Research groups and integrators want to put their own arms, shelves and screens on a robot without first building one that drives. They need an indoor SLAM navigation chassis: a low, battery-driven base with a flat deck that maps rooms, steers itself and returns to a charging dock. A specialist maker will sell about 200 a year through dealers, who also repair them with hand tools and need to reach the battery and electronics from above.

It works in offices, laboratories and corridors, on hard floors that are mopped wet, and drinks get spilled on the deck. People walk beside it. It must stay put whenever power is off.

The existing dock touches two contacts, 137.5 and 159.5 mm above the floor, and gives 43.8 V at 10 A. The dealers' masts take two M8 bolts 120 mm apart, and their cables, up to 20 mm thick, come down between them.

| Need | Target or limit |
|---|---|
| Payload | 100 kg, its centre up to 100 mm from the deck's middle and 150 mm above it |
| Top speed | 1.2 m/s |
| Running time | 4 h at a mean draw of 480 W |
| Slope, loaded | climb and hold 5°, both ways |
| Door sill, loaded | 8 mm from rest, both ways |
| Emergency stop, loaded | within 1 m on the level, without software |
| Length, width, height | 800, 550, 450 mm at most |
| Turning on the spot | in a 1.0 m aisle |
| Own mass | 65 kg at most |
| Scanner's view | at least 220°, no higher than 200 mm above the floor |
| Supply for the payload | at least 80 W |
| Cost | €3,500 a robot to make; €10,000 for all tooling |

# The design

**What the wheels must do**

1. *Load case.* I allow 61 kg for the robot, so 161 kg in all. With a rolling drag of 0.02, a 5° slope asks 161 × 9.81 × (sin 5° + 0.02) = 169 N. On two 165 mm tyres that is 7.0 N·m each. Holding asks 5.7 N·m each.

2. *Wheel layout.* Two driven wheels stand 22 mm behind the middle, with a castor near each corner. The farthest corner then sweeps a circle of about 840 mm. Driving at one end would swing the whole length and miss the 1.0 m aisle.

**Grip at any payload**

3. *Who carries the load.* Six rigid wheels fail at the foot of a ramp. Between castors 506 mm apart, the driven wheels would hang about 279 × 227 / 506 × tan 5° = 11 mm clear. Sprung castors would let the deck sink and tilt with its load. So the castors are bolted to the frame and the driven wheels are sprung. If one pair of castors took the whole payload and half the robot, each would carry 65 kg of its rated 70.

4. *Arm or slide.* A vertical slide would carry its wheel 71 mm off its line and tend to jam under drive. Each wheel instead trails 130 mm behind a pivot 92 mm above the floor. It can rise 10 mm and fall 12.5 mm. A ramp's crest asks 11 mm of rise, so the arm meets its rubber pad there.

5. *Spring force.* The spring gives 11.3 N/mm × 25.5 mm = 288 N at 69 mm from the pivot, so 153 N at the tyre. With the hanging parts' weight it is about 195 N, or 390 N a pair. A forward pull adds 92/130 = 0.71 of itself, and a reverse pull takes that away. At a friction of 0.7 the pair grips with about 540 N forward and 183 N in reverse. The low reverse figure is the price of this layout.

**Motor, brake and axle**

6. *Motor.* A geared motor would reach far inboard of the tyre and have to swing with the arm. An outer-rotor hub motor fits inside the tyre and has no gears to wear. It gives 8 N·m rated against 7.0, and 24 N·m peak. Its 833°/s is 1.2 m/s.

7. *Brake.* A bought spring-applied brake of 8 N·m sits between arm and hub. It closes when power goes.

8. *Axle.* It is C45 steel, 16 mm across, with a 9.5 mm bore for the cable. At a crest the robot can stand on its two driven tyres, and with the payload 100 mm to one side one of them takes 1,060 N. The arm's face is 56 mm away: 59 N·m. Over the 309 mm³ of the section at the flat that is 192 MPa. A side push of 200 N at the floor adds 53 MPa. Both together stay below the 305 MPa at which normalised C45 yields. That leaves out fatigue at the flat's sharp end, which has to be worked out.

**A view through the body**

9. *Scanner.* On the deck it would take payload space and look too high. It stands in a slot between skirt and shell, and scans at 175 mm. The cross wall is 200 mm behind it and reaches about 230 mm to each side, so about 260° stays clear. Two 12 mm pillars hold the overhanging front from within the wall's shadow.

10. *Other sensors.* A depth camera looks 30° down from a notch in the shell, and two ultrasonic heads watch the rear.

**Frame and covers**

11. *Frame.* A 3 mm steel base plate is welded to 20 × 20 × 1.5 tube, with four uprights to the deck rails. With the payload 100 mm off toward a front corner and standing on the rails' ends, one end carries 450 N. At 188 mm from the upright that would be 145 MPa (section modulus 583 mm³). A 130 mm gusset leaves 58 mm free, and 45 MPa at its tip. Behind the upright, without a gusset, it is at most 450 × 198 / 583 = 153 MPa; S235 yields at 235.

12. *Covers.* Moulded covers this large would use up the tooling money. The shell and skirts are 1 mm steel, laser-cut like the frame's plates, and rolled. The deck is 4 mm aluminium, which saves mass.

**Power, stop and water**

13. *Battery.* 4 h at 480 W take 1,920 Wh. A pack of just that size would give them only when new and drained fully. So a fifth is kept for ageing: 1,920 / 0.8 = 2,400 Wh, or 38.4 V × 62.5 Ah. That makes the pack 225 mm high instead of 180, lifts the deck by the same 45 mm and adds about 4 kg. It stands between the wheel boxes.

14. *Stop.* The button's first contact feeds the brakes, the driver's enable input and the contactor's coil, so a stop needs no software. A held rocker opens the brakes for pushing by hand. Down a 5° ramp a stop from full speed can take more than 2 m, so ramps are marked on the map, and the controller starts down them at 0.6 m/s at most and keeps to that.

15. *Payload supply.* A 3 A fused branch ends in an M12 socket in a well under the deck.

16. *Docking.* An ideal diode lets the dock's current in and keeps the battery's voltage off the bare contacts.

17. *Water.* A steel box covers each tyre and clears it by 5.8 mm at full rise. Foam tape seals the deck's edge. The well drains through a pipe of 18 mm bore to below the base plate.

18. *Cables.* Each motor cable leaves the hollow axle, loops under the plate to follow the arm, and rises through a 32 mm bushing that also passes its plug.

**Making 200 a year**

- Sheet: laser-cut and folded, with inside radii equal to the thickness. Holes for clinched fasteners are masked from the coat.
- Tube: sawn square. Closed pieces have a 4 mm vent for welding.
- Arms: milled from 6061 plate, with axle seat and pivot bore cut in one setting.
- Hub parts, axles, sleeves and pillars: turned. Each bearing seat in the hub is cut in one holding with the bore or spigot that lines it up.
- Tyre: the only mould. Rubber is vulcanised into two grooves in the hub's rim.
- Camera housing: printed in nylon. Windows and diffusers: laser-cut acrylic.
- Bought: castors, motor windings and magnets, brakes, bearings, battery, driver, computer and sensors.

**Assembly and service**

1. Weld and coat the frame; bolt on the castors.
2. Hang each arm with its spring slack.
3. Build each hub motor. The outer bearing goes on the bare axle first, because the hub is closed behind it. Clamp the motor under its arm, then wind the spring down with the jack screw, to 44 mm with the arm level.
4. Fit contacts, power panel, lights, waist, scan slot and computer.
5. Lower in the battery and clamp it with the electronics tray.
6. Fit skirts, scanner, shell and deck.

Six screws free the deck. Four more free the tray, which unplugs and lifts out between the rails, and the battery follows. The scanner comes out downward on its plate.

**Check against the brief**

- Payload: missed across a 5° slope and on uneven floors. Rails and axles hold a steady load by calculation, and so do the castors on a flat floor. On an uneven one, two diagonal castors can share the load: (1,580 − 390) / 2 + 981 × 100 / 598 = 759 N, or 77 kg, on one, so they must be rated higher. The deck and the rest of the frame are to be tested. So is tipping: the payload's centre stays 105 mm inside the front castors' nearest line and 59 mm inside the side line, so alone it tips at 10.4° and 5.9°. With both castors of one side swung inward, only 24 mm and 2.4° are left, less than the 5° slope. The castors must stand wider apart: the width limit leaves 31 mm a side, and how much is needed has to be worked out with the robot's own weight, along with new places for the skirt's brackets beside them. The model that follows still lacks wider and stronger castors, brakes on them, plugs for the mast's holes, and an answer to wet floors, to sills in reverse and to screws reached only from below, and these hold up its release.
- Speed: met at the motor's rating, 1.2 m/s.
- Running time: to be tested. A new pack gives 2,400 / 480 = 5.0 h, and one that has lost a fifth still gives 4.0 h if it is drained fully.
- Slope: met forward on a dry floor; in reverse to be tested there too; missed on a wet smooth one. Climbing asks 169 N and holding 138 N, against 183 N of grip in reverse at a friction of 0.7; the brakes have 8 N·m against 5.7. Reversing up takes a friction of 0.63 and holding nose down 0.47, so a wet ramp is to be tested, and so are the ramp's foot and crest. A wet smooth floor can give less than 0.47, and the robot would slide with its brakes closed. At 0.3 the driven tyres hold only 0.3 × 390 / (1 + 0.71 × 0.3) = 96 N, so the castors must get brakes too, which close when power goes and add about 100 N in all. How such brakes are fitted and wired on castors that swivel has to be worked out. Nor can it climb there: even forward the tyres grip with only 117 / (1 − 0.71 × 0.3) = 149 N, so they must carry more weight.
- Sill forward: to be tested on a dry floor, missed on a wet smooth one. I estimate up to 22 N·m a wheel for 10 mm, against 24. At a friction of 0.3 the front castors, relieved of about half the load that the pull adds to the tyres, can ask 0.65 × (789 − 0.71 × 149 / 2) = 478 N, against 149 N. That too needs another suspension.
- Sill in reverse: missed from rest. With the payload 100 mm to the rear, the rear castors carry about (1,580 − 390) / 2 + 981 × 100 / 506 = 789 N and ask 0.65 × 789 = 513 N, against 183 N. The buyer has to say whether it may turn round and take sills forward only; if not, the driven wheels need another suspension, as springs strong enough would lift an empty robot off its castors.
- Stop: to be tested on a dry floor, missed on a wet smooth one. 183 N / 161 kg = 1.14 m/s² gives 0.63 m, plus the brakes' closing time. At a friction of 0.3, 96 N / 161 kg = 0.60 m/s² gives 1.21 m. Down a dry 5° slope, at the controller's 0.6 m/s, (183 − 138) / 161 = 0.28 m/s² gives 0.64 m, plus the closing time. With the castors braked too, a friction of 0.3 would give 0.59 m on the level, and down the slope (96 + 100 − 138) / 161 = 0.36 m/s² and 0.6² / (2 × 0.36) = 0.50 m, plus the closing time.
- Size: met. 713 mm over the contacts, 488 mm with castors swung out, 442 mm over the stop button, against 800, 550 and 450.
- Aisle: met, about 840 mm.
- Mass: rated 61 kg, which the pieces add up to by estimate; to be weighed.
- View: met, about 260° at 175 mm, against 220° and 200 mm.
- Payload supply: met. On a low battery of 33 V, 80 W takes 2.4 A, and the fuse is 3 A.
- Dock and mast: met. The contacts lie at 137.5 and 159.5 mm. A plate between the deck rails has the two M8 threads and a 24 mm passage for cables.
- Water: missed with no mast fitted, as the deck's two open M8 holes let spills drip on the computer. They need sealed plugs. The rest is to be tested.
- People beside it: not shown. Feet fit under the skirt, and no bumper is drawn. A risk assessment has to settle guards and a safety-rated scanner.
- Service from above: missed for the parts that are screwed from below, among them the power panel, main switch, inertial unit and scanner. Their screws must move, unless the buyer agrees.
- Cost: not costed. Laser-cut covers, a single mould and bought drive parts serve it. Quotes are needed before release.

design.py (build123d, millimetres) builds the pieces and their assembly, and ends with product, the parts list, where each made piece names the folder of its shop programs. Its other words: bodies: what moves as one, the first standing still; joins: how the copies of a body hold; joints: a tree, each at 0 in the pose drawn; holds_by: the pair that keeps a setting, or hand, or load; stops: copies that meet at the end of a range; rolls: how it runs on the floor; springs: their two ends; cables: drawn only; order: each copy with the way it comes from, and how far; show: about six seconds of the product at work; along: threaded on before the wire is fixed; carries: the load of its use; yearly: how many are made in a year; spec: the ratings, loads, sizes and flows of such a product; drives: what moves each axis; tools: tool points with their payload. Part 1 of 4:

FILE: design.py
"""SLAM navigation chassis: +x is its right, +y its front (the lidar end), z up."""
import functools
import math

from build123d import *


UP = (Align.CENTER, Align.CENTER, Align.MIN)
DOWN = (Align.CENTER, Align.CENTER, Align.MAX)
SIDES = (1, -1)  # right, left
FAR = 1000
CLEAR = {3: 3.4, 4: 4.5, 5: 5.5, 6: 6.6, 8: 9}  # clearance holes, ISO 273 medium
CLINCH_M4, CLINCH_M3 = 5.4, 4.2  # holes for self-clinching nuts and standoffs
WELD_NUT = {4: (9, 3.5, 6), 6: (11, 5, 8), 8: (14, 6.5, 10.5)}  # DIN 929: across flats, high, hole
RIVET_NUT_HOLE, RIVET_NUT_HEAD = 6, 7  # M4 with a reduced head, sunk flush
SEAM, CORNER_GAP = 0.3, 0.2  # gaps between neighbouring covers, and in a folded corner that is welded
COAT = 0.12  # the powder coat at its thickest; openings that are not masked are cut so much larger all round

# Outline of the painted covers; the trims lie on top of it
SKIN_T, TRIM_T, SHEET_T = 1, 0.5, 1.5
HALF_W = 470 / 2 - TRIM_T
TAIL_Y = -704 / 2 + TRIM_T
CORNER_R = 40
CORNER_X, CORNER_Y = HALF_W - CORNER_R, TAIL_Y + CORNER_R
BOW_R, BOW_FLAT = 1600, 3

# Deck
DECK_TOP, DECK_T = 421, 4
DECK_Z = DECK_TOP - DECK_T
RAIL_X, DECK_SIDE_Y = 175, (-265, 89)
DECK_FRONT_X, FRONT_RAIL_Y = 147, 280
DECK_SCREWS = [(s * RAIL_X, y) for s in SIDES for y in DECK_SIDE_Y] + [(s * DECK_FRONT_X, FRONT_RAIL_Y) for s in SIDES]
DECK_SINK = 9  # for ISO 10642 M4
DECK_GAP = 1  # to the welded shell
RIM_W, SEAL, SEAL_FITTED = 10, (6, 3), 2  # the shell's rim, and foam tape that is drawn free and squeezed by a third
SEAL_Z = DECK_Z - SEAL_FITTED
MAST_X, MAST_Y, MAST_HOLE = 60, 184, 40
WELL_W, WELL_L, WELL_Y = 96, 104, -129
STOP_AT = (144, -278)

# Shell
SHELL_Z, SHELL_TOP, SHELL_SEAM_Y, SHELL_TRIM_H = 195, 419, -23, 9.5
SHELL_NOSE = (352, 374, 7.5)  # y of the bow's apex at this height, and its lean
NOTCH_W, NOTCH_TOP, NOTCH_ARCH = 100, 235, 2.5
WINDOW_W, WINDOW_H, WINDOW_Z, WINDOW_T, WINDOW_LAP = 60, 41, 225.5, 2, 4

# Skirt
SKIRT_Z, SKIRT_TOP, SKIRT_REAR_TOP = 96.5, 145.5, 169.5
SKIRT_NOSE = (330, SKIRT_TOP, -20)
SWEEP_FROM, SWEEP_TO, SWEEP_R = -15, 25, 45  # the rim's S round each rear corner
SKIRT_TRIM_H, TRIM_KINK_Y, TRIM_FRONT_Z = 7, -290, 125.5
PANEL_HALF = 193
CONTACT_L, CONTACT_H, CONTACT_Z, CONTACT_RIM = 82, 10, (137.5, 159.5), 1.5
CONTACT_GAP = 1  # round the insulator's rims: four coats take 0.5 of it, the brackets' folds and welds the rest
SONAR_X, SONAR_Z, SONAR_D, SONAR_HOLE = 15, 112, 23, 19
BUTTON_AT, BUTTON_D, BUTTON_TRAVEL = (75, 151), 19, 1.5
ROCKER_AT, ROCKER_CUT, ROCKER_TILT = (-70.5, 150.5), (8.5, 13.5), 11

# Waist and lights
WAIST_INSET, WALL_Y, BEZEL_WRAP = 4.5, 95, 30
WAIST_X = HALF_W - WAIST_INSET
LIGHT_Y, LIGHT_Z, LIGHT_H, LIGHT_POINT = -113, 171.5, 27, 6.5
LIGHT_PANES = ((-283, -25), (-16.5, 16), (24, 56))
DIFFUSER = (360, 38, 3)
LIDAR_Y, LIDAR_D, LIDAR_TOP = 295, 48, 190
PILLAR_AT, PILLAR_D, PILLAR_COLLAR = [(s * 14, 261) for s in SIDES], 12, (18, 2)

# Running gear
WHEEL_X, WHEEL_Y, TYRE_R, TYRE_W, TYRE_SIDE_R = 181, -19, 82.5, 46, 74
HUB_R, HUB_BOSS, HUB_CAP = 70, (49, 33), (19, 36.5)  # radius, and distance from the tyre's middle
CASTOR_X, CASTOR_Y, CASTOR_TRAIL = 159, (-263, 243), 35
CASTOR_D, CASTOR_W, CASTOR_H = 100, 28, 128  # standard 100 x 85 plate castor, with a narrow wheel
CASTOR_PLATE, CASTOR_HOLES = (85, 100, 3), (60, 80)
FORK_W, FORK_T, FORK_R, FORK_TOP, CASTOR_AXLE = 40, 2.5, 30, 115, 8

# Frame of plate and tube
BASE_Z, BASE_T = CASTOR_H, 3
BASE_TOP = BASE_Z + BASE_T
TUBE, TUBE_WALL, TUBE_R, VENT = 20, 1.5, 3, 4
BEAM_X, BEAM_ENDS, OUTRIGGER_END = 80, (-325, 305), 210
FRONT_POST_Y, REAR_POST_Y, REAR_RAIL_Y = 82, -120, -312
TIE_Y = (REAR_POST_Y, FRONT_POST_Y, 175)
OUTRIGGER_Y = (-199, *TIE_Y)  # the first and last back the castors
RAIL_Z, RAIL_SPAN = DECK_Z - TUBE / 2, 2 * RAIL_X - TUBE
RAIL_MID_Y = (REAR_RAIL_Y + FRONT_RAIL_Y) / 2
GUSSET, MAST_PLATE = (130, 90, 3), (70, 3)
BASE_WINDOWS = {(0, -180): (80, 86), (0, -76): (124, 56), (0, 36): (80, 58), (0, 128.5): (124, 58), (0, 222): (124, 58)}
TYRE_WELL, BOSS_WELL = (WHEEL_X - 32, WHEEL_X + 26, 158), (WHEEL_X, WHEEL_X + 36, 80)  # from x, to x, length
BRAKE_WELL, WHEEL_BOX_H, WHEEL_BOX_ARCH = (WHEEL_X - 58, WHEEL_X, 58), 51, 16  # the box clears tyre and hub boss with the bump pad squeezed
GROMMET_HOLE, MOTOR_GROMMET_HOLE, GROMMET_WALL = 20, 32, 1.25  # the large one passes the motor's 24 x 10 plug
MOTOR_GROMMET, SONAR_GROMMET = (122, -83), (35, -300)
MAST_GROMMET = (30, 24, 37, 2.2, 0.8)  # hole, bore, flange, its thickness, and the skin that the user pierces

# How the covers are held
BRACKET_W, BRACKET_LEG, BRACKET_RISE, BRACKET_HOLE = 24, 26, 22, 15
SKIRT_BRACKET_Y, PANEL_BRACKET_X, NOSE_BRACKET_X = (-263, -85, 200), 110, 130
BEZEL_TOP_Y, CEILING_BRACKET_Y, BAND_TOP_X = (-270, -60), (130, 250), 100
BEZEL_FOOT_Y, BAND_FOOT_X, WALL_FOOT_X, WALL_TOP_X = (-240, -150, 82), 150, (-150, 150), (-200, -100, 100, 200)
TAB_W, TAB_REACH, TAB_RISE = 22, 21, 8
TAB_HOLE = BRACKET_HOLE + SKIN_T - WAIST_INSET  # from the waist's outer face
CEILING_Z, CEILING_T = 198, 2
WAIST_TOP = CEILING_Z + CEILING_T
BAND_RELIEF = (200, 168.5)
FLOOR_Z, FLOOR_STUDS = 144, [(s * x, y) for s in SIDES for x, y in ((170, 130), (215, 262), (102, 296))]
LIGHT_BOARD, LIGHT_CARRIER_X, LIGHT_FEET = (344, 28), 208.5, (-172, 0, 172)
LED_COUNT, LED_PITCH, LIGHT_PLUG = 18, 19, (19, 8)
PCB_T = 1.6

# Suspension
# The four castors are bolted to the frame and stand round any payload. Each drive wheel trails on a sprung carrier, which presses it down with 200 N;
# it rises 10 and falls 12.5, so all six wheels stay down at the foot of a 5 degree ramp. As the pivot lies ahead of the tyre's contact with the floor and above it,
# a forward pull presses the tyre down by a further 0.7 of that pull, and takes as much off the castors.
PIVOT_Y, PIVOT_Z, BUMP, DROOP = 111, 92, 4.5, 5.5
CARRIER_T, CARRIER_REAR, CARRIER_WAIST, CARRIER_FILLET = 30, 38, 103, 6.5
CHEEK_T, CHEEK_R = 4, 12
BUSH_BORE, BUSH_D, BUSH_L, BUSH_FLANGE = 16, 18, 12, (24, 1)  # wrapped bush ISO 3547, pressed into an H7 bore
PIVOT_PLAY, PIVOT_FLOAT, PIVOT_HOLE = 0.04, 0.2, 10.2  # the sleeve is f7; an M10 bolt clamps it between the cheeks
SLEEVE_L = CARRIER_T + 2 * BUSH_FLANGE[1] + PIVOT_FLOAT
CHEEK_OUT = SLEEVE_L / 2 + CHEEK_T
CARRIER_X = BEAM_X + TUBE / 2 + CHEEK_OUT  # the inner cheek lies on the beam
STOP_PAD, STOP_PAD_Y, LAND = (11, 22, 8), (WHEEL_Y, PIVOT_Y + 32), 12  # bore, outside, thick; 90 Shore A
SPRING_WIRE, SPRING_D, SPRING_COILS, SPRING_FREE, SPRING_FITTED = 3.2, 27, 7, 69.5, 44  # 11.3 N/mm: 290 N as drawn, 210 to 350 over the swing
SPRING_OUT, SPRING_Y, SPRING_HOLE = 8, 42, 32  # outward from the carrier's middle, to clear the battery
SEAT_FLANGE, SEAT_SPIGOT = (28, 4), (19, 10)
BRIDGE, BRIDGE_T, JACK_L, JACK_IN = (28, 48, 53), 3, 55, 12  # wide, and long and high inside; the M6 jack screw winds the preload on from nothing, and sets it
CAP_L, CAP_T, CAP_SCREWS, CAP_THREAD = 44, 12, (16, 30), 14  # four M6 at 5 N m hold 110 N m on the axle's flat

# Hub motor, with places along its axis counted outward from the tyre's middle
STACK, STATOR_R, STATOR_BORE_R, YOKE_R, SLOTS, POLES = (-16, 12), 55, 35, 41, 27, 30
AIR_GAP, MAGNET_T, RING_R, END_TURNS = 0.6, 3, 62, 5
INNER_BEARING, INNER_SEAT = (17, 35, 10, 22.8), -31  # 6003: bore, outside, width, over its inner ring
OUTER_BEARING, OUTER_SEAT = (15, 32, 9, 20.4), 22  # 6002
COVER_T, COVER_SCREW_R, COVER_SCREWS, COVER_THREAD = 4, 66, 6, 9.5
AXLE_D, AXLE_FLAT, AXLE_END, AXLE_STEP, AXLE_BORE, AXLE_OUTLET = 16, 6.5, -90, -34, 9.5, (-14, 9.5)
SPIDER_D, SPIDER_HUB, SPIDER_HOLES = 20, (-6, 14), (22, 13, (60, 120, 180, 240, 300))
KEY, KEY_SINK, KEY_Z = (6, 14), 3.5, 4  # DIN 6885 A 6 x 6
CLIP_GROOVE = (19, 1.3)  # DIN 471 20 x 1.2
CODE_RING, CODE_RING_Z, READER_SCREWS, READER_THREAD = (40, 46, 6), 22, [(29, s * 7) for s in SIDES], 7
FIT, SPIGOT_PLAY, RING_GRIP = 0.03, 0.1, 0.02  # play of a located seat and of the cover (H8/f7); the turning rings sit tight (N7)
END_FLOAT = 0.2  # so that closing the cover cannot preload the bearings
RIM_GROOVE, RIM_GROOVES = (4, 1.5), (-9, 5)  # wide and deep, and where each starts; the tyre is vulcanised into them
BRAKE, BRAKE_MAGNET, BRAKE_DISC, BRAKE_HOLES, BRAKE_TAP = (87, 21), 11.5, (74, 4, 14.5), 60, 7  # the disc: across, thick, and how far from the brake's back
NECK_D, NECK_FLATS, NECK_L, NECK_PLAY = 43, 34, 10, 0.2  # the cover's square neck drives the brake's disc, which floats on it

# Battery and trays
BATTERY, BATTERY_Y = (200, 300, 225), -85
FOAM, FOAM_FITTED, FOAM_X = (30, 260, 7), 5, 82  # drawn free; squeezed by 29% the pads clamp the battery
BATTERY_Z = BASE_TOP + SHEET_T + FOAM_FITTED
PAN_LIP, PAN_SCREWS = 20, [(s * 55, y) for s in SIDES for y in (-165, 35)]
TRAY_Z, TRAY_T, TRAY_W, TRAY_ENDS = BATTERY_Z + BATTERY[2] + FOAM_FITTED, 3, 310, (-240, 50)
TRAY_TOP = TRAY_Z + TRAY_T
TRAY_POSTS = [(s * x, y) for s in SIDES for x, y in ((144, -169), (CARRIER_X, WHEEL_Y))]  # the front ones back the bump pads
TRAY_POST_D, POST_TAP = 12, 12
WELL_LAP, WELL_FOOT, WELL_SCREWS = 2, (138, 50), [(s * 62, WELL_Y) for s in SIDES]  # the well reaches under the deck's edge
KEYSTONE, PORT_CUT, PORT_NOSE, PORT_DEEP = (14.5, 16), (14.7, 19.3), 8, 24  # keystone module: its face, and its cut-out in bare 1.5 sheet
PORT_X, PORT_Z, PORT_WALL_Y = (-29, 0, 29), 403.5, WELL_Y - WELL_L / 2 - PORT_NOSE
OUTLET_AT, OUTLET_D, OUTLET_DEEP = (-95, 399), 16, 19  # y and z of the payload's M12 socket, IEC 61076-2-101, with an M16 x 1.5 panel thread
DRAIN_D, DRAIN_WALL, DRAIN_R, DRAIN_AT, DRAIN_END = 20, 1, 40, (122, -175), 112  # the well's drain runs down beside the battery and ends under the base plate
DRAIN_SEAT, DRAIN_HOLE, DRAIN_SLOT = 20.2, 25, 18  # its holes in the well and in the base plate, and how far the tray's is drawn out for the bend
PANEL_Y, PANEL_T, PANEL_SIDES, PANEL_ENDS, PANEL_FOOT = -250, 2, (-100, 145), (174, 290), (170, 26)
PANEL_SCREWS = [(x, PANEL_Y - 14) for x in (50, 0, -50)]
INSULATOR, INSULATOR_SCREW_X, INSULATOR_BOSS, INSULATOR_THREAD = (116, 37, 14), 51, 1.5, 12
CONTACT_T, CONTACT_PROUD, CONTACT_EDGE, CONTACT_SCREW_X, CONTACT_THREAD = 12, 3, 2, 28, 8.4
LUG_SLEEVE = (4.3, 8, 8)  # bore, outside, length: lug, sleeve and bar are clamped metal to metal
INSULATOR_SCREWS = [(s * INSULATOR_SCREW_X, TAIL_Y + SKIN_T + INSULATOR[2] / 2) for s in SIDES]

# Electrics
BOARD_LIFT, CONTROL_LIFT = 6, 7
POWER_BOARD, POWER_HOLES, POWER_Z = (150, 90), [(u, s * 39) for s in SIDES for u in (-69, 0, 69)], 238
POWER_PLUGS = {"battery": (-52, 24), "drive": (48, 24), "dock": (-58, -24), "button": (-42, -37), "12 V": (-28, -37), "5 V": (-14, -37), "coil": (14, -37), "stop": (28, -37), "control": (50, -37),
               "outlet": (-2, -26), "precharge": (66, 9), "rocker": (35, -28), "left brake": (46, -28), "right brake": (56, -28)}
CONTROL_BOARD, CONTROL_HOLES, CONTROL_AT = (80, 110), [(s * 35, t * 50) for s in SIDES for t in SIDES], (112, -108)
CONTROL_PLUGS = {"power board": (33, -34), "right sonar": (33, -6), "left sonar": (33, 8), "dock": (33, 22), "right light": (33, 34),
                 "driver": (-20, 48), "computer": (-3, 48), "inertial": (16, 48), "5 V": (-22, -48), "left light": (-10, -48), "battery": (4, -48), "stop": (20, -48)}
BREAKER, BREAKER_AT, BREAKER_HOLES, BREAKER_CUT, BREAKER_POLE = (52, 20, 46), (-38, -315), 42, (26, 14), 8
CONTACTOR, CONTACTOR_X, CONTACTOR_Z, CONTACTOR_EARS = (40, 60, 42), 117, 235, 88
DRIVER, DRIVER_Y, DRIVER_HOLES = (150, 97, 31), -6, (140, 80)
RESISTOR, RESISTOR_FOOT, RESISTOR_TAG, RESISTOR_AT, RESISTOR_HOLES = (50, 14, 15), (29, 2.5), 10, (117, 34), (39.7, 21.4)
MOTOR_CABLE, CLIP_T, CLIP_REACH, CLIP_AT = 7.5, 1.2, 12, (135, 10)  # five leads of 2.2 in a jacket of 0.8
CONVERTER_12, CONVERTER_12_AT, CONVERTER_5, CONVERTER_5_AT, CONVERTER_EAR = (54, 74, 32), (-112, -110), (42, 32, 18), (-112, -205), 7
COMPUTER, COMPUTER_Y, COMPUTER_HOLES, COMPUTER_LIFT = (146, 102), 178, (136, 92), 8
COMPUTER_PORTS = {"voice": -56, "12 V": -42, "USB": -28, "HDMI": -14, "LAN": 0, "lidar": 14, "control": 28, "aerial": 42, "camera": 56}
VOICE, VOICE_AT, VOICE_HOLES, MIC_SPAN = (70, 24), (-130, 140), 60, 40
SPEAKER, SPEAKER_AT, SPEAKER_HOLES = 40, (-130, 215), 32
LIDAR_BASE, LIDAR_HOLES, LIDAR_NECK, LIDAR_PLUG_Z = (50, 13), 40, 160, 8
LIDAR_PLATE, LIDAR_PLATE_HOLES, LIDAR_WINDOW, LIDAR_NOTCH = (136, 54, 3), (96, 36), (76, 54), (66, 18)
IMU, IMU_HOLES = (36, 14), 46
AERIAL, AERIAL_PLUG, AERIAL_UP = (30, 9, 1), (11, 1, 2.5), 6.5  # one stands in the rear window, one lies in the camera window, so far up it
RECEIVER, RECEIVER_HOLES = (40, 16, 32), 26
CAMERA, CAMERA_HOLES, CAMERA_PLUG_X = (90, 25, 25), 45, 36
CAMERA_SILL, CAMERA_TILT, CAMERA_FACE, CAMERA_CHEEK = (307, 196), 30, 49, 1.7
HOUSING_BACK, HOUSING_STEP, HOUSING_SCREWS = 274, 300, [(s * 35, 284) for s in SIDES]

BOW_HALF = math.asin(CORNER_X / math.hypot(BOW_R - CORNER_R, BOW_FLAT)) - math.atan2(BOW_FLAT, BOW_R - CORNER_R)
NOSE_DEPTH = BOW_R - (BOW_R - CORNER_R) * math.cos(BOW_HALF) + BOW_FLAT * math.sin(BOW_HALF)  # from the apex to where the corners end


def tail(inset):
    """Plan of the body from the rear, inset from the covers' outside."""
    with BuildSketch() as plan:
        with Locations((0, TAIL_Y + inset)):
            RectangleRounded(2 * (HALF_W - inset), FAR, CORNER_R - inset, align=(Align.CENTER, Align.MIN))
    return plan.sketch


def nose(inset):
    """Plan of the bowed front, with the covers' apex at y = 0."""
    out, along = Vector(math.sin(BOW_HALF), math.cos(BOW_HALF)), Vector(math.cos(BOW_HALF), -math.sin(BOW_HALF))
    bow_end = Vector(0, -BOW_R) + out * (BOW_R - inset)
    side = Vector(HALF_W - inset, -NOSE_DEPTH)
    with BuildSketch() as plan:
        with BuildLine():
            Line(bow_end, bow_end + along * BOW_FLAT)
            RadiusArc(bow_end + along * BOW_FLAT, side, CORNER_R - inset)
            Line(side, (side.X, -FAR))
            mirror(about=Plane.YZ)
            Line((side.X, -FAR), (-side.X, -FAR))
            ThreePointArc((-bow_end.X, bow_end.Y), (0, -inset), bow_end)
        make_face()
    return plan.sketch


def leaning(front):
    """The plane square to a leaning front, through its apex."""
    y, z, lean = front
    return Plane((0, y, z), (1, 0, 0), (0, math.sin(math.radians(lean)), math.cos(math.radians(lean))))


def apex(front, z):
    return front[0] + (z - front[1]) * math.tan(math.radians(front[2]))


def room(x=(-FAR, FAR), y=(-FAR, FAR), z=(-FAR, FAR)):
    return Solid.make_box(x[1] - x[0], y[1] - y[0], z[1] - z[0], Plane((x[0], y[0], z[0])))


def tail_wall(inset, t, **limits):
    with BuildPart() as wall:
        with BuildSketch():
            add(tail(inset))
            add(tail(inset + t), mode=Mode.SUBTRACT)
        extrude(amount=DECK_TOP)
        add(room(**limits), mode=Mode.INTERSECT)
    return wall.part


def nose_wall(front, inset, t, **limits):
    with BuildPart() as wall:
        with BuildSketch(leaning(front)):
            add(nose(inset))
            add(nose(inset + t), mode=Mode.SUBTRACT)
        extrude(amount=DECK_TOP, both=True)
        add(room(**limits), mode=Mode.INTERSECT)
    return wall.part


def inner_plan(front, z, gap, rear=-FAR):
    """A flat plate's outline that keeps a gap from the covers' inside at height z."""
    stretch = (1 / math.cos(math.radians(front[2])) - 1) * NOSE_DEPTH / 2
    with BuildSketch() as plan:
        with Locations((0, apex(front, z) - stretch)):
            add(nose(SKIN_T + gap))
        add(tail(SKIN_T + gap), mode=Mode.INTERSECT)
        with Locations((0, rear)):
            Rectangle(FAR, 2 * FAR, align=(Align.CENTER, Align.MIN), mode=Mode.INTERSECT)
    return plan.sketch


def mirrored(part):
    with BuildPart() as left:
        mirror(part, about=Plane.YZ)
    return left.part


def rear_face(y=TAIL_Y):
    """A sketch plane across the rear, facing out, with x and z as in the robot."""
    return Plane.XZ.offset(-y)


# Shell
def make_rear_shell():
    with BuildPart() as shell:
        add(tail_wall(0, SKIN_T, y=(-FAR, SHELL_SEAM_Y), z=(SHELL_Z, SHELL_TOP)))
        with BuildSketch(rear_face()):
            with Locations((0, WINDOW_Z)):
                Rectangle(WINDOW_W, WINDOW_H)
        extrude(amount=-SKIN_T, mode=Mode.SUBTRACT)
    return shell.part


def make_front_shell():
    with BuildPart() as shell:
        add(nose_wall(SHELL_NOSE, 0, SKIN_T, y=(SHELL_SEAM_Y, FAR), z=(SHELL_Z, SHELL_TOP)))
        with BuildSketch(Plane.XZ):  # camera notch
            with BuildLine():
                arch = ThreePointArc((-NOTCH_W / 2, NOTCH_TOP), (0, NOTCH_TOP + NOTCH_ARCH), (NOTCH_W / 2, NOTCH_TOP))
                Polyline(arch @ 1, (NOTCH_W / 2, 0), (-NOTCH_W / 2, 0), arch @ 0)
            make_face()
        extrude(amount=FAR, both=True, mode=Mode.SUBTRACT)
    return shell.part


SHELL_TRIM_Z = (SHELL_Z, SHELL_Z + SHELL_TRIM_H)


def make_rear_shell_trim():
    return tail_wall(-TRIM_T, TRIM_T, y=(-FAR, SHELL_SEAM_Y - SEAM / 2), z=SHELL_TRIM_Z)


@functools.cache
def make_right_shell_trim():
    return nose_wall(SHELL_NOSE, -TRIM_T, TRIM_T, x=(NOTCH_W / 2, FAR), y=(SHELL_SEAM_Y + SEAM / 2, FAR), z=SHELL_TRIM_Z)


def make_left_shell_trim():
    return mirrored(make_right_shell_trim())


def rim_band(gap, width, t):
    """A flat ring that keeps a gap from the shell's inside, just under the deck."""
    with BuildPart() as band:
        with BuildSketch():
            add(inner_plan(SHELL_NOSE, SEAL_Z - SHEET_T, gap))
            add(inner_plan(SHELL_NOSE, SEAL_Z - SHEET_T, gap + width), mode=Mode.SUBTRACT)
        extrude(amount=t)
    return band.part


def make_shell_rim():  # it holds the welded shell's top edge to the deck's outline
    return rim_band(0.05, RIM_W, SHEET_T)


def make_deck_seal():
    return rim_band((RIM_W - SEAL[0]) / 2, *SEAL)


def make_deck():
    with BuildPart() as deck:
        extrude(inner_plan(SHELL_NOSE, DECK_Z, DECK_GAP), DECK_T)
        with BuildSketch():
            with Locations((0, WELL_Y)):
                RectangleRounded(WELL_W, WELL_L, 2)
            with Locations((0, MAST_Y)):
                Circle(MAST_HOLE / 2)
                with GridLocations(2 * MAST_X, 0, 2, 1):
                    Circle(CLEAR[8] / 2)
            with Locations(STOP_AT):
                Circle(16.2 / 2 + COAT)  # 16 mm panel hole, IEC 60947-5-1
        extrude(amount=DECK_T, mode=Mode.SUBTRACT)
        with Locations(*[(x, y, DECK_T) for x, y in DECK_SCREWS]):
            CounterSinkHole(CLEAR[4] / 2, DECK_SINK / 2, counter_sink_angle=90)
    return deck.part


def make_rear_window():
    with BuildPart() as window:
        with BuildSketch():
            RectangleRounded(WINDOW_W + 2 * WINDOW_LAP, WINDOW_H + 2 * WINDOW_LAP, 2)
        extrude(amount=WINDOW_T)
    return window.part


# Skirt
def under_sweep(drop):
    """All that lies under the skirt's rim on the right side, or under a line that far below it."""
    high, low = SKIRT_REAR_TOP - drop, SKIRT_TOP - drop
    with BuildPart() as under:
        with BuildSketch(Plane((CORNER_X, CORNER_Y, 0), (1, 1, 0), (1, -1, 0))):
            with BuildLine():
                FilletPolyline((-FAR, high), (SWEEP_FROM, high), (SWEEP_TO, low), (FAR, low), radius=SWEEP_R)
                Polyline((FAR, low), (FAR, 0), (-FAR, 0), (-FAR, high))
            make_face()
        extrude(amount=FAR, both=True)
    return under.part


def over_trim_line():
    """All that lies over the lower trim's bottom edge, which falls toward the front."""
    with BuildPart() as over:
        with BuildSketch(Plane.YZ):
            Polygon((-FAR, SKIRT_TOP - SKIRT_TRIM_H), (TRIM_KINK_Y, SKIRT_TOP - SKIRT_TRIM_H), (SHELL_NOSE[0], TRIM_FRONT_Z), (SHELL_NOSE[0], FAR), (-FAR, FAR), align=None)
        extrude(amount=FAR, both=True)
    return over.part


def ahead_of_seam(gap):
    """All that lies ahead of the slanted seam between side and front skirts."""
    return leaning(SKIRT_NOSE).location * room(y=(-NOSE_DEPTH - BOW_FLAT - gap, FAR))


def contact_windows():
    with BuildSketch() as windows:
        with Locations(*[(0, z) for z in CONTACT_Z]):
            SlotOverall(CONTACT_L + 2 * (CONTACT_RIM + CONTACT_GAP), CONTACT_H + 2 * (CONTACT_RIM + CONTACT_GAP))
    return windows.sketch


def make_rear_panel():
    with BuildPart() as panel:
        with BuildSketch(rear_face()):
            with Locations((0, SKIRT_Z)):
                Rectangle(2 * PANEL_HALF, SKIRT_REAR_TOP - SKIRT_Z, align=(Align.CENTER, Align.MIN))
            add(contact_windows(), mode=Mode.SUBTRACT)
            with Locations(*[(s * SONAR_X, SONAR_Z) for s in SIDES]):
                Circle(SONAR_HOLE / 2 + 0.1 + COAT, mode=Mode.SUBTRACT)
            with Locations(BUTTON_AT):
                Circle(BUTTON_D / 2 + 0.1 + COAT, mode=Mode.SUBTRACT)
            with Locations(ROCKER_AT):
                Rectangle(*[side + 2 * COAT for side in ROCKER_CUT], mode=Mode.SUBTRACT)
        extrude(amount=-SKIN_T)
    return panel.part


def make_rear_trim():
    with BuildPart() as trim:
        with BuildSketch(rear_face()):
            with Locations((0, SKIRT_REAR_TOP)):
                Rectangle(2 * PANEL_HALF, SKIRT_TRIM_H, align=(Align.CENTER, Align.MAX))
            add(contact_windows(), mode=Mode.SUBTRACT)
        extrude(amount=TRIM_T)
    return trim.part


def side_strip(inset, t):
    with BuildPart() as strip:
        add(tail_wall(inset, t, x=(PANEL_HALF + SEAM, FAR), y=(-FAR, SHELL_NOSE[0]), z=(SKIRT_Z, FAR)))
        add(under_sweep(0), mode=Mode.INTERSECT)
        add(ahead_of_seam(SEAM), mode=Mode.SUBTRACT)
    return strip.part


@functools.cache
def make_right_skirt():
    return side_strip(0, SKIN_T)


def make_left_skirt():
    return mirrored(make_right_skirt())


@functools.cache
def make_right_skirt_trim():
    with BuildPart() as trim:
        add(side_strip(-TRIM_T, TRIM_T))
        add(over_trim_line(), mode=Mode.INTERSECT)
        add(under_sweep(SKIRT_TRIM_H) & room(y=(-FAR, TRIM_KINK_Y)), mode=Mode.SUBTRACT)
    return trim.part


def make_left_skirt_trim():
    return mirrored(make_right_skirt_trim())


def make_front_skirt():
    with BuildPart() as skirt:
        add(nose_wall(SKIRT_NOSE, 0, SKIN_T, z=(SKIRT_Z, SKIRT_TOP)))
        add(ahead_of_seam(0), mode=Mode.INTERSECT)
    return skirt.part


def make_front_trim():
    with BuildPart() as trim:
        add(nose_wall(SKIRT_NOSE, -TRIM_T, TRIM_T, z=(SKIRT_Z, SKIRT_TOP)))
        add(ahead_of_seam(0), mode=Mode.INTERSECT)
        add(over_trim_line(), mode=Mode.INTERSECT)
    return trim.part


# Castor: a bought unit, drawn about its swivel axis with the wheel trailing toward -y
def make_castor_plate():
    w, l, t = CASTOR_PLATE
    with BuildPart() as plate:
        with BuildSketch(Plane.XY.offset(CASTOR_H)):
            RectangleRounded(w, l, 7)
            with GridLocations(*CASTOR_HOLES, 2, 2):
                Circle(CLEAR[8] / 2, mode=Mode.SUBTRACT)
        extrude(amount=-t)
        with Locations((0, 0, CASTOR_H - t)):
            Cone(FORK_R - 3, FORK_R - 9, 4.5, align=DOWN)  # upper ball race
            Cylinder(6, CASTOR_H - t - FORK_TOP + FORK_T + 0.1, align=DOWN)  # king pin
        with Locations((0, 0, FORK_TOP - FORK_T - 0.1)):
            Cone(6, 9, 3, align=DOWN)
    return plate.part


def fork_plan(inset):
    half, r = FORK_W / 2 - inset, FORK_R - inset
    with BuildSketch() as plan:
        with BuildLine():
            Polyline((half, -FAR), (half, -FORK_R + 8), (r, 0))
            mirror(about=Plane.YZ)
            ThreePointArc((r, 0), (0, r), (-r, 0))
            Line((half, -FAR), (-half, -FAR))
        make_face()
    return plan.sketch


def make_castor_fork():
    axle, lug = CASTOR_D / 2, 7
    with BuildPart() as fork:
        extrude(fork_plan(0), FORK_TOP, dir=(0, 0, 1))
        extrude(fork_plan(FORK_T), FORK_TOP - FORK_T, dir=(0, 0, 1), mode=Mode.SUBTRACT)
        with BuildSketch(Plane.YZ):
            Polygon((-CASTOR_TRAIL - lug, axle - lug), (-CASTOR_TRAIL + 22, axle - lug), (FORK_R, FORK_TOP - 14), (FORK_R, FORK_TOP), (-FORK_R, FORK_TOP), (-CASTOR_TRAIL - lug, FORK_TOP - 12), align=None)
        extrude(amount=FORK_R, both=True, mode=Mode.INTERSECT)
        with Locations((0, 0, FORK_TOP)):
            Cone(FORK_R - 1, FORK_R - 3, 5.4, align=UP)  # lower ball race, in its dust ring
            Cylinder(6.05, 20, mode=Mode.SUBTRACT)
        with Locations(Location((0, -CASTOR_TRAIL, axle), (0, 90, 0))):
            Cylinder(CASTOR_AXLE / 2, FORK_W)
        for side in SIDES:  # head and nut of the axle bolt
            with BuildSketch(Plane((side * FORK_W / 2, -CASTOR_TRAIL, axle), (0, 1, 0), (side, 0, 0))):
                RegularPolygon(6, 6, major_radius=False)
            extrude(amount=7)
    return fork.part


def make_castor_wheel():
    with BuildPart() as wheel:
        Cylinder(CASTOR_D / 2, CASTOR_W)
        fillet(wheel.edges().filter_by(GeomType.CIRCLE), 12)
        Cylinder(10, FORK_W - 2 * FORK_T - 0.4)
        Hole(CASTOR_AXLE / 2 + 0.04)
    return wheel.part


# Helpers for folded sheet and turned pieces
def folded(t, *corners):
    """Section of a strip of thickness t along a centre line, with inside radii of t."""
    with BuildSketch() as section:
        with BuildLine():
            FilletPolyline(*corners, radius=1.5 * t)
        trace(line_width=t)
    return section.sketch


def turned(*outline):
    """The solid of a closed outline of (radius, z) about the z axis."""
    with BuildPart() as body:
        with BuildSketch(Plane.XZ):
            Polygon(*outline, align=None)
        revolve(axis=Axis.Z)
    return body.part


def blind_hole(d, depth):
    """A tapped hole that runs down from z = 0, with its core drilled 2 pitches and more further."""
    pitch = {3: 0.5, 4: 0.7, 5: 0.8, 6: 1}[d]
    core = (d - pitch) / 2
    return turned((0, 0), (d / 2, 0), (d / 2, -depth), (core, -depth), (core, -depth - 2 * pitch), (0, -depth - 2 * pitch - core * math.tan(math.radians(20))))


@functools.cache
def tab(hole, width=TAB_W, t=SHEET_T):
    """A foot folded in from a wall whose outer face is x = 0; it stands on z = 0."""
    with BuildPart() as foot:
        with BuildSketch(Plane.XZ):
            add(folded(t, (-t / 2, TAB_RISE), (-t / 2, t / 2), (-TAB_REACH, t / 2)))
        extrude(amount=width / 2, both=True)
        if hole:
            with Locations((-TAB_HOLE, 0, t)):
                Hole(hole / 2)
    return foot.part


FLIP = Rotation(180, 0, 0)


def at_side(side, x, y, z):
    """A place on the right or left side, with its x pointing out of the robot."""
    return Location((side * x, y, z), (0, 0, 90 - 90 * side))


def at_rear(x, y, z):
    return Location((x, y, z), (0, 0, -90))


def at_bow(x):
    """The place of a bracket on the front skirt's inside, under the base plate."""
    turn, plane = math.asin(x / BOW_R), leaning(SKIRT_NOSE)
    r = BOW_R - SKIN_T - 0.06
    point = plane.from_local_coords((r * math.sin(turn), r * math.cos(turn) - BOW_R, 0))
    out = plane.x_dir * math.sin(turn) + plane.y_dir * math.cos(turn)
    return Location(point + plane.z_dir * ((BASE_Z - point.Z) / plane.z_dir.Z), (0, 0, math.degrees(math.atan2(out.Y, out.X))))


def grid(x, y, across, along):
    return [(x + s * across / 2, y + t * along / 2) for s in SIDES for t in SIDES]


def spots(places, back):
    """Where the screws of tabs or brackets stand in plan."""
    points = [(place * Pos(-back, 0, 0)).position for place in places]
    return [(round(p.X, 1), round(p.Y, 1)) for p in points]


INSIDE_X, INSIDE_Y = HALF_W - SKIN_T, TAIL_Y + SKIN_T
SKIRT_BRACKETS = [at_side(s, INSIDE_X, y, BASE_Z) for s in SIDES for y in SKIRT_BRACKET_Y] + [at_rear(s * PANEL_BRACKET_X, INSIDE_Y, BASE_Z) for s in SIDES]
NOSE_BRACKETS = [at_bow(s * NOSE_BRACKET_X) for s in SIDES]
REAR_SHELL_BRACKETS = [at_side(s, INSIDE_X, y, WAIST_TOP) * FLIP for s in SIDES for y in BEZEL_TOP_Y] + [at_rear(s * BAND_TOP_X, INSIDE_Y, WAIST_TOP) * FLIP for s in SIDES]
FRONT_SHELL_BRACKETS = [at_side(s, INSIDE_X, y, WAIST_TOP) * FLIP for s in SIDES for y in CEILING_BRACKET_Y]
BEZEL_FEET = [at_side(s, WAIST_X, y, BASE_TOP) for s in SIDES for y in BEZEL_FOOT_Y]
BAND_FEET = [at_rear(s * BAND_FOOT_X, TAIL_Y + WAIST_INSET, BASE_TOP) for s in SIDES]
WALL_FEET = [at_rear(x, WALL_Y - SHEET_T, BASE_TOP) for x in WALL_FOOT_X]
WALL_TOPS = [at_rear(x, WALL_Y - SHEET_T, CEILING_Z) * FLIP for x in WALL_TOP_X]
SKIRT_SCREWS = spots(SKIRT_BRACKETS + NOSE_BRACKETS, BRACKET_HOLE)
SHELL_SCREWS = spots(REAR_SHELL_BRACKETS + FRONT_SHELL_BRACKETS, BRACKET_HOLE)
WAIST_SCREWS = spots(BEZEL_FEET + BAND_FEET + WALL_FEET, TAB_HOLE)
CEILING_SCREWS = spots(WALL_TOPS, TAB_HOLE)
LIGHT_SCREWS = [(s * (LIGHT_CARRIER_X + TAB_HOLE), LIGHT_Y + y) for s in SIDES for y in LIGHT_FEET]
CASTOR_BOLTS = [p for y in CASTOR_Y for s in SIDES for p in grid(s * CASTOR_X, y, *CASTOR_HOLES)]
MOTOR_GROMMETS = [(s * MOTOR_GROMMET[0], MOTOR_GROMMET[1]) for s in SIDES]
STOP_PADS = [(s * CARRIER_X, y) for s in SIDES for y in STOP_PAD_Y]
SPRINGS = [(s * (CARRIER_X + SPRING_OUT), SPRING_Y) for s in SIDES]
LIDAR_SCREWS = grid(0, LIDAR_Y, LIDAR_HOLES, LIDAR_HOLES)
IMU_SCREWS = [(s * IMU_HOLES / 2, WHEEL_Y) for s in SIDES]
LIDAR_PLATE_SCREWS = grid(0, LIDAR_Y, *LIDAR_PLATE_HOLES)
BASE_TAPS = {3: IMU_SCREWS + LIDAR_PLATE_SCREWS}
BASE_NUTS = {4: SKIRT_SCREWS + WAIST_SCREWS + LIGHT_SCREWS, 6: PAN_SCREWS, 8: CASTOR_BOLTS}
MAST_NUTS = [(s * MAST_X, MAST_Y) for s in SIDES]
DRIVER_SCREWS = grid(0, DRIVER_Y, *DRIVER_HOLES)
CONVERTER_SCREWS = [(x + s * (size[0] / 2 + CONVERTER_EAR), y) for (x, y), size in ((CONVERTER_12_AT, CONVERTER_12), (CONVERTER_5_AT, CONVERTER_5)) for s in SIDES]
CONTROL_SCREWS = [(CONTROL_AT[0] + u, CONTROL_AT[1] + v) for u, v in CONTROL_HOLES]
CLIP_SCREWS = [(s * CLIP_AT[0], CLIP_AT[1] - CLIP_REACH) for s in SIDES]
RESISTOR_SCREWS = [(RESISTOR_AT[0] + s * RESISTOR_HOLES[0] / 2, RESISTOR_AT[1] + s * RESISTOR_HOLES[1] / 2) for s in SIDES]
TRAY_STUDS = DRIVER_SCREWS + CONVERTER_SCREWS + WELL_SCREWS + CLIP_SCREWS
COMPUTER_SCREWS = grid(0, COMPUTER_Y, *COMPUTER_HOLES)
VOICE_SCREWS = [(VOICE_AT[0] + s * VOICE_HOLES / 2, VOICE_AT[1]) for s in SIDES]
SPEAKER_SCREWS = grid(*SPEAKER_AT, SPEAKER_HOLES, SPEAKER_HOLES)
CONTACTOR_SCREWS = [(CONTACTOR_X, CONTACTOR_Z + s * CONTACTOR_EARS / 2) for s in SIDES]
BREAKER_SCREWS = [(BREAKER_AT[0] + s * BREAKER_HOLES / 2, BREAKER_AT[1]) for s in SIDES]
POWER_SCREWS = [(u, POWER_Z + v) for u, v in POWER_HOLES]


# Frame
def make_base_plate():
    with BuildPart() as plate:
        with BuildSketch():
            add(inner_plan(SKIRT_NOSE, BASE_TOP, 1.5))
            with BuildSketch(mode=Mode.SUBTRACT) as wells:  # room for tyre, hub boss and brake, and for the lidar to come out downward with its plug in
                for x0, x1, length in (TYRE_WELL, BOSS_WELL, BRAKE_WELL):
                    with Locations(*[(s * (x0 + x1) / 2, WHEEL_Y) for s in SIDES]):
                        Rectangle(x1 - x0, length)
                with Locations((0, LIDAR_Y)):
                    Rectangle(*LIDAR_WINDOW)
                    Rectangle(*LIDAR_NOTCH, align=(Align.MIN, Align.CENTER))
                fillet(wells.vertices(), 4)
            for centre, size in BASE_WINDOWS.items():  # these save weight and let air in
                with Locations(centre):
                    RectangleRounded(*size, 10, mode=Mode.SUBTRACT)
            with Locations(BREAKER_AT):  # the main switch is reached from underneath
                RectangleRounded(*BREAKER_CUT, 2, mode=Mode.SUBTRACT)
            plain = {CLEAR[5]: PILLAR_AT + TRAY_POSTS, CLEAR[4]: FLOOR_STUDS + PANEL_SCREWS + INSULATOR_SCREWS, CLEAR[3]: BREAKER_SCREWS, GROMMET_HOLE: [SONAR_GROMMET], MOTOR_GROMMET_HOLE: MOTOR_GROMMETS, DRAIN_HOLE: [DRAIN_AT]}
            for d, places in [*plain.items(), (SPRING_HOLE, SPRINGS), *BASE_TAPS.items(), *[(WELD_NUT[size][2], places) for size, places in BASE_NUTS.items()]]:
                with Locations(*places):
                    Circle(d / 2, mode=Mode.SUBTRACT)
        extrude(amount=BASE_T)
    return plate.part


def tube(length, vented=False, nuts=()):
    """Square tube along x, with a vent in its underside and holes for rivet nuts in its top."""
    with BuildPart() as piece:
        with BuildSketch(Plane.YZ):
            RectangleRounded(TUBE, TUBE, TUBE_R)
            RectangleRounded(TUBE - 2 * TUBE_WALL, TUBE - 2 * TUBE_WALL, TUBE_R - TUBE_WALL, mode=Mode.SUBTRACT)
        extrude(amount=length / 2, both=True)
        if vented:
            Cylinder(VENT / 2, TUBE, align=DOWN, mode=Mode.SUBTRACT)
        for x in nuts:
            with Locations((x, 0, TUBE / 2)):
                CounterSinkHole(RIVET_NUT_HOLE / 2, RIVET_NUT_HEAD / 2, TUBE / 2, counter_sink_angle=90)
    return piece.part


SIDE_RAIL_NUTS, FRONT_RAIL_NUTS = [y - RAIL_MID_Y for y in DECK_SIDE_Y], [s * DECK_FRONT_X for s in SIDES]


def make_beam():
    return tube(BEAM_ENDS[1] - BEAM_ENDS[0])


def make_outrigger():
    return tube(OUTRIGGER_END - BEAM_X - TUBE / 2)


def make_tie():
    return tube(2 * BEAM_X - TUBE, vented=True)


def make_upright():
    return tube(DECK_Z - TUBE - BASE_TOP, vented=True)


def make_side_rail():
    return tube(FRONT_RAIL_Y - REAR_RAIL_Y + TUBE, nuts=SIDE_RAIL_NUTS)


def make_cross_rail():
    return tube(RAIL_SPAN, vented=True)


def make_front_rail():
    return tube(RAIL_SPAN, vented=True, nuts=FRONT_RAIL_NUTS)


def make_gusset():
    reach, drop, t = GUSSET
    nib = 8
    with BuildPart() as gusset:
        with BuildSketch():
            Polygon((nib, 0), (0, -nib), (0, -drop), (nib, -drop), (reach, -nib), (reach, 0), align=None)
        extrude(amount=t)
    return gusset.part


def make_mast_plate():
    with BuildPart() as plate:
        with BuildSketch():
            Rectangle(RAIL_SPAN, MAST_PLATE[0])
            Circle(MAST_GROMMET[0] / 2, mode=Mode.SUBTRACT)
            with GridLocations(2 * MAST_X, 0, 2, 1):
                Circle(WELD_NUT[8][2] / 2, mode=Mode.SUBTRACT)  # M8 for the user's mast
        extrude(amount=MAST_PLATE[1])
    return plate.part


def make_wheel_box():  # it keeps what the tyre throws up out of the body
    """Mouth up, with the arch for the hub boss toward -x."""
    width, length = TYRE_WELL[1] - TYRE_WELL[0], TYRE_WELL[2]
    with BuildPart() as box:
        add(closed_pan(width, length, WHEEL_BOX_H, SKIN_T))
        with BuildSketch(Plane.YZ):
            with Locations((0, WHEEL_BOX_H)):
                RectangleRounded(BOSS_WELL[2], 2 * WHEEL_BOX_ARCH, 4)
        extrude(amount=-width, mode=Mode.SUBTRACT)
    return box.part


def make_lidar_plate():
    with BuildPart() as plate:
        with BuildSketch():
            RectangleRounded(*LIDAR_PLATE[:2], 5)
            with Locations(*[(x, y - LIDAR_Y) for x, y in LIDAR_SCREWS + LIDAR_PLATE_SCREWS]):
                Circle(CLEAR[3] / 2, mode=Mode.SUBTRACT)
        extrude(amount=LIDAR_PLATE[2])
    return plate.part


def bracket(lean):
    """Spot-welded to a cover whose inside runs through the origin; its leg seats on z = 0."""
    t, slope = SHEET_T, math.tan(math.radians(lean))
    heel = -t / 2 / math.cos(math.radians(lean))
    with BuildPart() as angle:
        with BuildSketch(Plane.XZ):
            add(folded(t, (-BRACKET_LEG, -t / 2), (heel + slope * t / 2, -t / 2), (heel + slope * BRACKET_RISE, -BRACKET_RISE)))
        extrude(amount=BRACKET_W / 2, both=True)
        with Locations((-BRACKET_HOLE, 0)):
            Hole(CLEAR[5] / 2)  # wide for M4, to take up the welded covers' scatter
    return angle.part


def make_cover_bracket():
    return bracket(0)


def make_nose_bracket():
    return bracket(-SKIRT_NOSE[2])


# Waist
def behind_bezel(side, gap):
    """All that lies behind the joint of band and bezel, which runs out from a corner's centre."""
    return Location((side * CORNER_X, CORNER_Y, 0), (0, 0, -side * BEZEL_WRAP)) * room(y=(-FAR, gap))


RECEIVER_AT = (0, TAIL_Y + WAIST_INSET + TAB_HOLE)


def make_waist_band():
    outside = TAIL_Y + WAIST_INSET
    with BuildPart() as band:
        add(tail_wall(WAIST_INSET, SHEET_T, y=(-FAR, CORNER_Y), z=(BASE_TOP + TAB_RISE, WAIST_TOP - TAB_RISE / 2)))
        for side in SIDES:
            add(room(x=sorted((side * CORNER_X, side * FAR))) - behind_bezel(side, 0), mode=Mode.SUBTRACT)
        add(room(x=(-BAND_RELIEF[0] / 2, BAND_RELIEF[0] / 2), z=(0, BAND_RELIEF[1])), mode=Mode.SUBTRACT)
        with Locations(*BAND_FEET):
            add(tab(CLEAR[4]))
        with Locations(*[at_rear(s * BAND_TOP_X, outside, WAIST_TOP) * FLIP for s in SIDES]):
            add(tab(CLINCH_M4))
        with Locations(at_rear(0, outside, WAIST_TOP) * FLIP):  # shelf for the dock receiver
            add(tab(0, RECEIVER[0]))
        with Locations((*RECEIVER_AT, WAIST_TOP)):
            with GridLocations(RECEIVER_HOLES, 0, 2, 1):
                Hole(CLEAR[3] / 2, SHEET_T)
    return band.part

@functools.cache
def make_right_bezel():
    low, high = LIGHT_Z - LIGHT_H / 2, LIGHT_Z + LIGHT_H / 2
    with BuildPart() as bezel:
        add(tail_wall(WAIST_INSET, SHEET_T, x=(CORNER_X, FAR), y=(-FAR, WALL_Y), z=(BASE_TOP + TAB_RISE, WAIST_TOP - TAB_RISE / 2)))
        add(behind_bezel(1, SEAM), mode=Mode.SUBTRACT)
        with BuildSketch(Plane.YZ.offset(WAIST_X)):  # a bar and two chevrons
            for rear, front in LIGHT_PANES:
                Polygon((rear, low), (front, low), (front + LIGHT_POINT, LIGHT_Z), (front, high), (rear, high), (rear + LIGHT_POINT, LIGHT_Z), align=None)
        extrude(amount=-SHEET_T, mode=Mode.SUBTRACT)
        with Locations(*BEZEL_FEET[:len(BEZEL_FOOT_Y)]):
            add(tab(CLEAR[4]))
        with Locations(*[at_side(1, WAIST_X, y, WAIST_TOP) * FLIP for y in BEZEL_TOP_Y]):
            add(tab(CLINCH_M4))
    return bezel.part


def make_left_bezel():
    return mirrored(make_right_bezel())


def make_waist_wall():
    half = WAIST_X - SHEET_T - SEAM
    with BuildPart() as wall:
        add(room((-half, half), (WALL_Y - SHEET_T, WALL_Y), (BASE_TOP + TAB_RISE, CEILING_Z - TAB_RISE / 2)))
        with Locations(*WALL_FEET):
            add(tab(CLEAR[4]))
        with Locations(*WALL_TOPS):
            add(tab(CLINCH_M4))
    return wall.part


def make_diffuser():
    with BuildPart() as pane:
        with BuildSketch():
            RectangleRounded(*DIFFUSER[:2], 3)
        extrude(amount=DIFFUSER[2])
    return pane.part


def make_light_carrier():
    """Stands on z = 0 with its back at x = 0; the feet point to -x, which is outward."""
    half, low, high = LIGHT_FEET[-1] + TAB_W / 2, LIGHT_Z - BASE_TOP - 20, LIGHT_Z - BASE_TOP + 16
    with BuildPart() as carrier:
        add(room((-SHEET_T, 0), (-half, half), (low, high)))
        with Locations(*[(0, y) for y in LIGHT_FEET]):
            add(room((-SHEET_T, 0), (-TAB_W / 2, TAB_W / 2), (TAB_RISE, low)))
            add(tab(CLEAR[4]))
    return carrier.part


def board(size, holes=()):
    with BuildPart() as bare:
        with BuildSketch():
            Rectangle(*size)
            if holes:
                with Locations(*holes):
                    Circle(3.2 / 2, mode=Mode.SUBTRACT)
        extrude(amount=PCB_T)
    return bare.part


def make_light_board():
    return board(LIGHT_BOARD)


def make_power_board():
    return board(POWER_BOARD, POWER_HOLES)


def make_control_board():
    return board(CONTROL_BOARD, CONTROL_HOLES)


def make_slot_floor():
    with BuildPart() as floor:
        with BuildSketch():
            add(inner_plan(SKIRT_NOSE, FLOOR_Z + SKIN_T, 0.8, WALL_Y + SEAM))
            for d, places in {LIDAR_D + 2: [(0, LIDAR_Y)], PILLAR_D + 1: PILLAR_AT, 4: FLOOR_STUDS}.items():
                with Locations(*places):
                    Circle(d / 2, mode=Mode.SUBTRACT)
        extrude(amount=SKIN_T)
    return floor.part


def make_slot_ceiling():
    with BuildPart() as ceiling:
        with BuildSketch():
            add(inner_plan(SHELL_NOSE, SHELL_Z, 1, WALL_Y - SHEET_T))
            with Locations((0, HOUSING_STEP - SEAM)):
                Rectangle(NOTCH_W + 2 * SEAM, FAR, align=(Align.CENTER, Align.MIN), mode=Mode.SUBTRACT)
            holes = {CLEAR[4]: CEILING_SCREWS + HOUSING_SCREWS, CLEAR[5]: PILLAR_AT, CLINCH_M4: spots(FRONT_SHELL_BRACKETS, BRACKET_HOLE),
                     CLINCH_M3: COMPUTER_SCREWS + VOICE_SCREWS, 3: SPEAKER_SCREWS}
            for d, places in holes.items():
                with Locations(*places):
                    Circle(d / 2, mode=Mode.SUBTRACT)
            with Locations(SPEAKER_AT):  # sound holes
                with GridLocations(7, 7, 3, 3):
                    Circle(2, mode=Mode.SUBTRACT)
            with Locations(VOICE_AT):
                with GridLocations(MIC_SPAN, 0, 2, 1):
                    Circle(2, mode=Mode.SUBTRACT)
            with Locations((120, COMPUTER_Y)):  # cooling slots
                with GridLocations(0, 10, 1, 8):
                    SlotOverall(60, 4, mode=Mode.SUBTRACT)
        extrude(amount=CEILING_T)
    return ceiling.part


def post(length, collar=None):
    """A round post with an M5 thread in each end."""
    with BuildPart() as piece:
        Cylinder(TRAY_POST_D / 2, length, align=UP)
        chamfer(piece.edges().filter_by(GeomType.CIRCLE), 0.5)
        if collar:
            with Locations((0, 0, collar)):
                Cylinder(PILLAR_COLLAR[0] / 2, PILLAR_COLLAR[1], align=UP)
        with Locations(Pos(0, 0, length), FLIP):
            add(blind_hole(5, POST_TAP), mode=Mode.SUBTRACT)
    return piece.part


def make_pillar():
    return post(CEILING_Z - BASE_TOP, FLOOR_Z + SKIN_T - BASE_TOP)


def make_long_tray_post():
    return post(TRAY_Z - BASE_TOP)


# Camera: its plane is the window's back, with y up the window and z out of it
CAMERA_PLANE = Plane((0, *CAMERA_SILL), (-1, 0, 0), (0, math.cos(math.radians(CAMERA_TILT)), -math.sin(math.radians(CAMERA_TILT)))).offset(-WINDOW_T)
CAMERA_DEEP, CAMERA_WALL = CAMERA[2] + 0.5, 3


def make_camera_housing():
    half = NOTCH_W / 2 - SEAM
    on_side = lambda up, out: tuple(CAMERA_PLANE.from_local_coords((0, up, out)))[1:]
    back = -CAMERA_DEEP - CAMERA_WALL
    sill, top = on_side(-1, 0), on_side(CAMERA_FACE, 0)
    with BuildPart() as housing:
        with BuildSketch(Plane.YZ):
            Polygon(sill, top, on_side(CAMERA_FACE, back), on_side(5, back), (HOUSING_BACK, WAIST_TOP + 9), (HOUSING_BACK, WAIST_TOP), (HOUSING_STEP, WAIST_TOP), (HOUSING_STEP, sill[1]), align=None)
        extrude(amount=half, both=True)
        for side in SIDES:  # cheeks that close the notch
            with BuildSketch(Plane.YZ.offset(side * (half - CAMERA_CHEEK / 2))):
                Polygon(sill, (apex(SHELL_NOSE, sill[1]) - 1, sill[1]), (apex(SHELL_NOSE, NOTCH_TOP) - 1, NOTCH_TOP - SEAM), (top[0] - 4, NOTCH_TOP - SEAM), align=None)
            extrude(amount=CAMERA_CHEEK / 2, both=True)
        with BuildSketch(CAMERA_PLANE):
            with Locations((0, CAMERA_FACE / 2)):
                Rectangle(CAMERA[0] + 1, CAMERA[1] + 1)
        extrude(amount=-CAMERA_DEEP, mode=Mode.SUBTRACT)
        with BuildSketch(CAMERA_PLANE):
            with Locations((0, CAMERA_FACE / 2)):
                with GridLocations(CAMERA_HOLES, 0, 2, 1):
                    Circle(CLEAR[3] / 2)
                with Locations((-CAMERA_PLUG_X, 0)):
                    RectangleRounded(14, 12, 2)
            with Locations((AERIAL_PLUG[0], AERIAL_UP + AERIAL_PLUG[1])):  # the aerial's lead
                Circle(2)
        extrude(amount=back, mode=Mode.SUBTRACT)
        with BuildSketch(CAMERA_PLANE):  # room for the aerial
            with Locations((0, AERIAL_UP + 0.5)):
                Rectangle(AERIAL[0] + 2, AERIAL[1] + 2)
        extrude(amount=-AERIAL_PLUG[2] - 0.5, mode=Mode.SUBTRACT)
        with Locations(*[(x, y, WAIST_TOP) for x, y in HOUSING_SCREWS]):
            Cylinder(5 / 2, 8, align=UP, mode=Mode.SUBTRACT)  # for M4 heat-set inserts
    return housing.part


def make_camera_window():
    with BuildPart() as window:
        with BuildSketch():
            RectangleRounded(NOTCH_W - 4 * SEAM - 2 * CAMERA_CHEEK, CAMERA_FACE, 1)
        extrude(amount=WINDOW_T)
    return window.part


# Charging contacts; the insulator's z points out of the rear, from the panel's inside
CONTACT_FACE = SKIN_T + CONTACT_PROUD
BAR_SCREWS, LUG_SCREWS = [[(way * s * CONTACT_SCREW_X, z) for s, z in zip(SIDES, CONTACT_Z)] for way in SIDES]


def make_contact_insulator():
    w, h, t = INSULATOR
    with BuildPart() as block:
        with Locations((0, BASE_TOP + h / 2)):
            Box(w, h, t, align=DOWN)
        with BuildSketch():
            with Locations(*[(0, z) for z in CONTACT_Z]):
                SlotOverall(CONTACT_L + 2 * CONTACT_RIM, CONTACT_H + 2 * CONTACT_RIM)
        extrude(amount=INSULATOR_BOSS)
        with BuildSketch(Plane.XY.offset(CONTACT_FACE - CONTACT_T)):
            with Locations(*[(0, z) for z in CONTACT_Z]):
                SlotOverall(CONTACT_L + 0.2, CONTACT_H + 0.2)
        extrude(amount=CONTACT_T, mode=Mode.SUBTRACT)
        with Locations(*BAR_SCREWS):
            Hole(CLEAR[4] / 2)
        with Locations(*LUG_SCREWS):
            Hole(LUG_SLEEVE[1] / 2 + 0.1)
        with Locations(*[Location((s * INSULATOR_SCREW_X, BASE_TOP, -t / 2), (90, 0, 0)) for s in SIDES]):
            add(blind_hole(4, INSULATOR_THREAD), mode=Mode.SUBTRACT)
    return block.part


def make_contact_bar():
    with BuildPart() as bar:
        with BuildSketch():
            SlotOverall(CONTACT_L, CONTACT_H)
        extrude(amount=CONTACT_T)
        fillet(bar.edges().group_by(Axis.Z)[-1], CONTACT_EDGE)
        with Locations(*[Pos(s * CONTACT_SCREW_X, 0, 0) * FLIP for s in SIDES]):
            add(blind_hole(4, CONTACT_THREAD), mode=Mode.SUBTRACT)
    return bar.part


# Suspension
CARRIER_FOOT = TYRE_R + 1 - AXLE_FLAT  # the carrier ends short of the cap, so that the screws squeeze the axle
BRAKE_SCREW_Y = [WHEEL_Y + s * BRAKE_HOLES / 2 for s in SIDES]
SPRING_Z = CARRIER_WAIST + SEAT_FLANGE[1]
SEAT_H, BRIDGE_Z = SEAT_FLANGE[1] + SEAT_SPIGOT[1], BASE_TOP + BRIDGE[2]


def on_land(y):
    """A point of the carrier's sloping top, which lies flat on a stop pad at the end of the swing."""
    swing = math.radians(BUMP if y < PIVOT_Y else DROOP)
    return y, PIVOT_Z + (BASE_Z - STOP_PAD[2] - PIVOT_Z - abs(y - PIVOT_Y) * math.sin(swing)) / math.cos(swing)
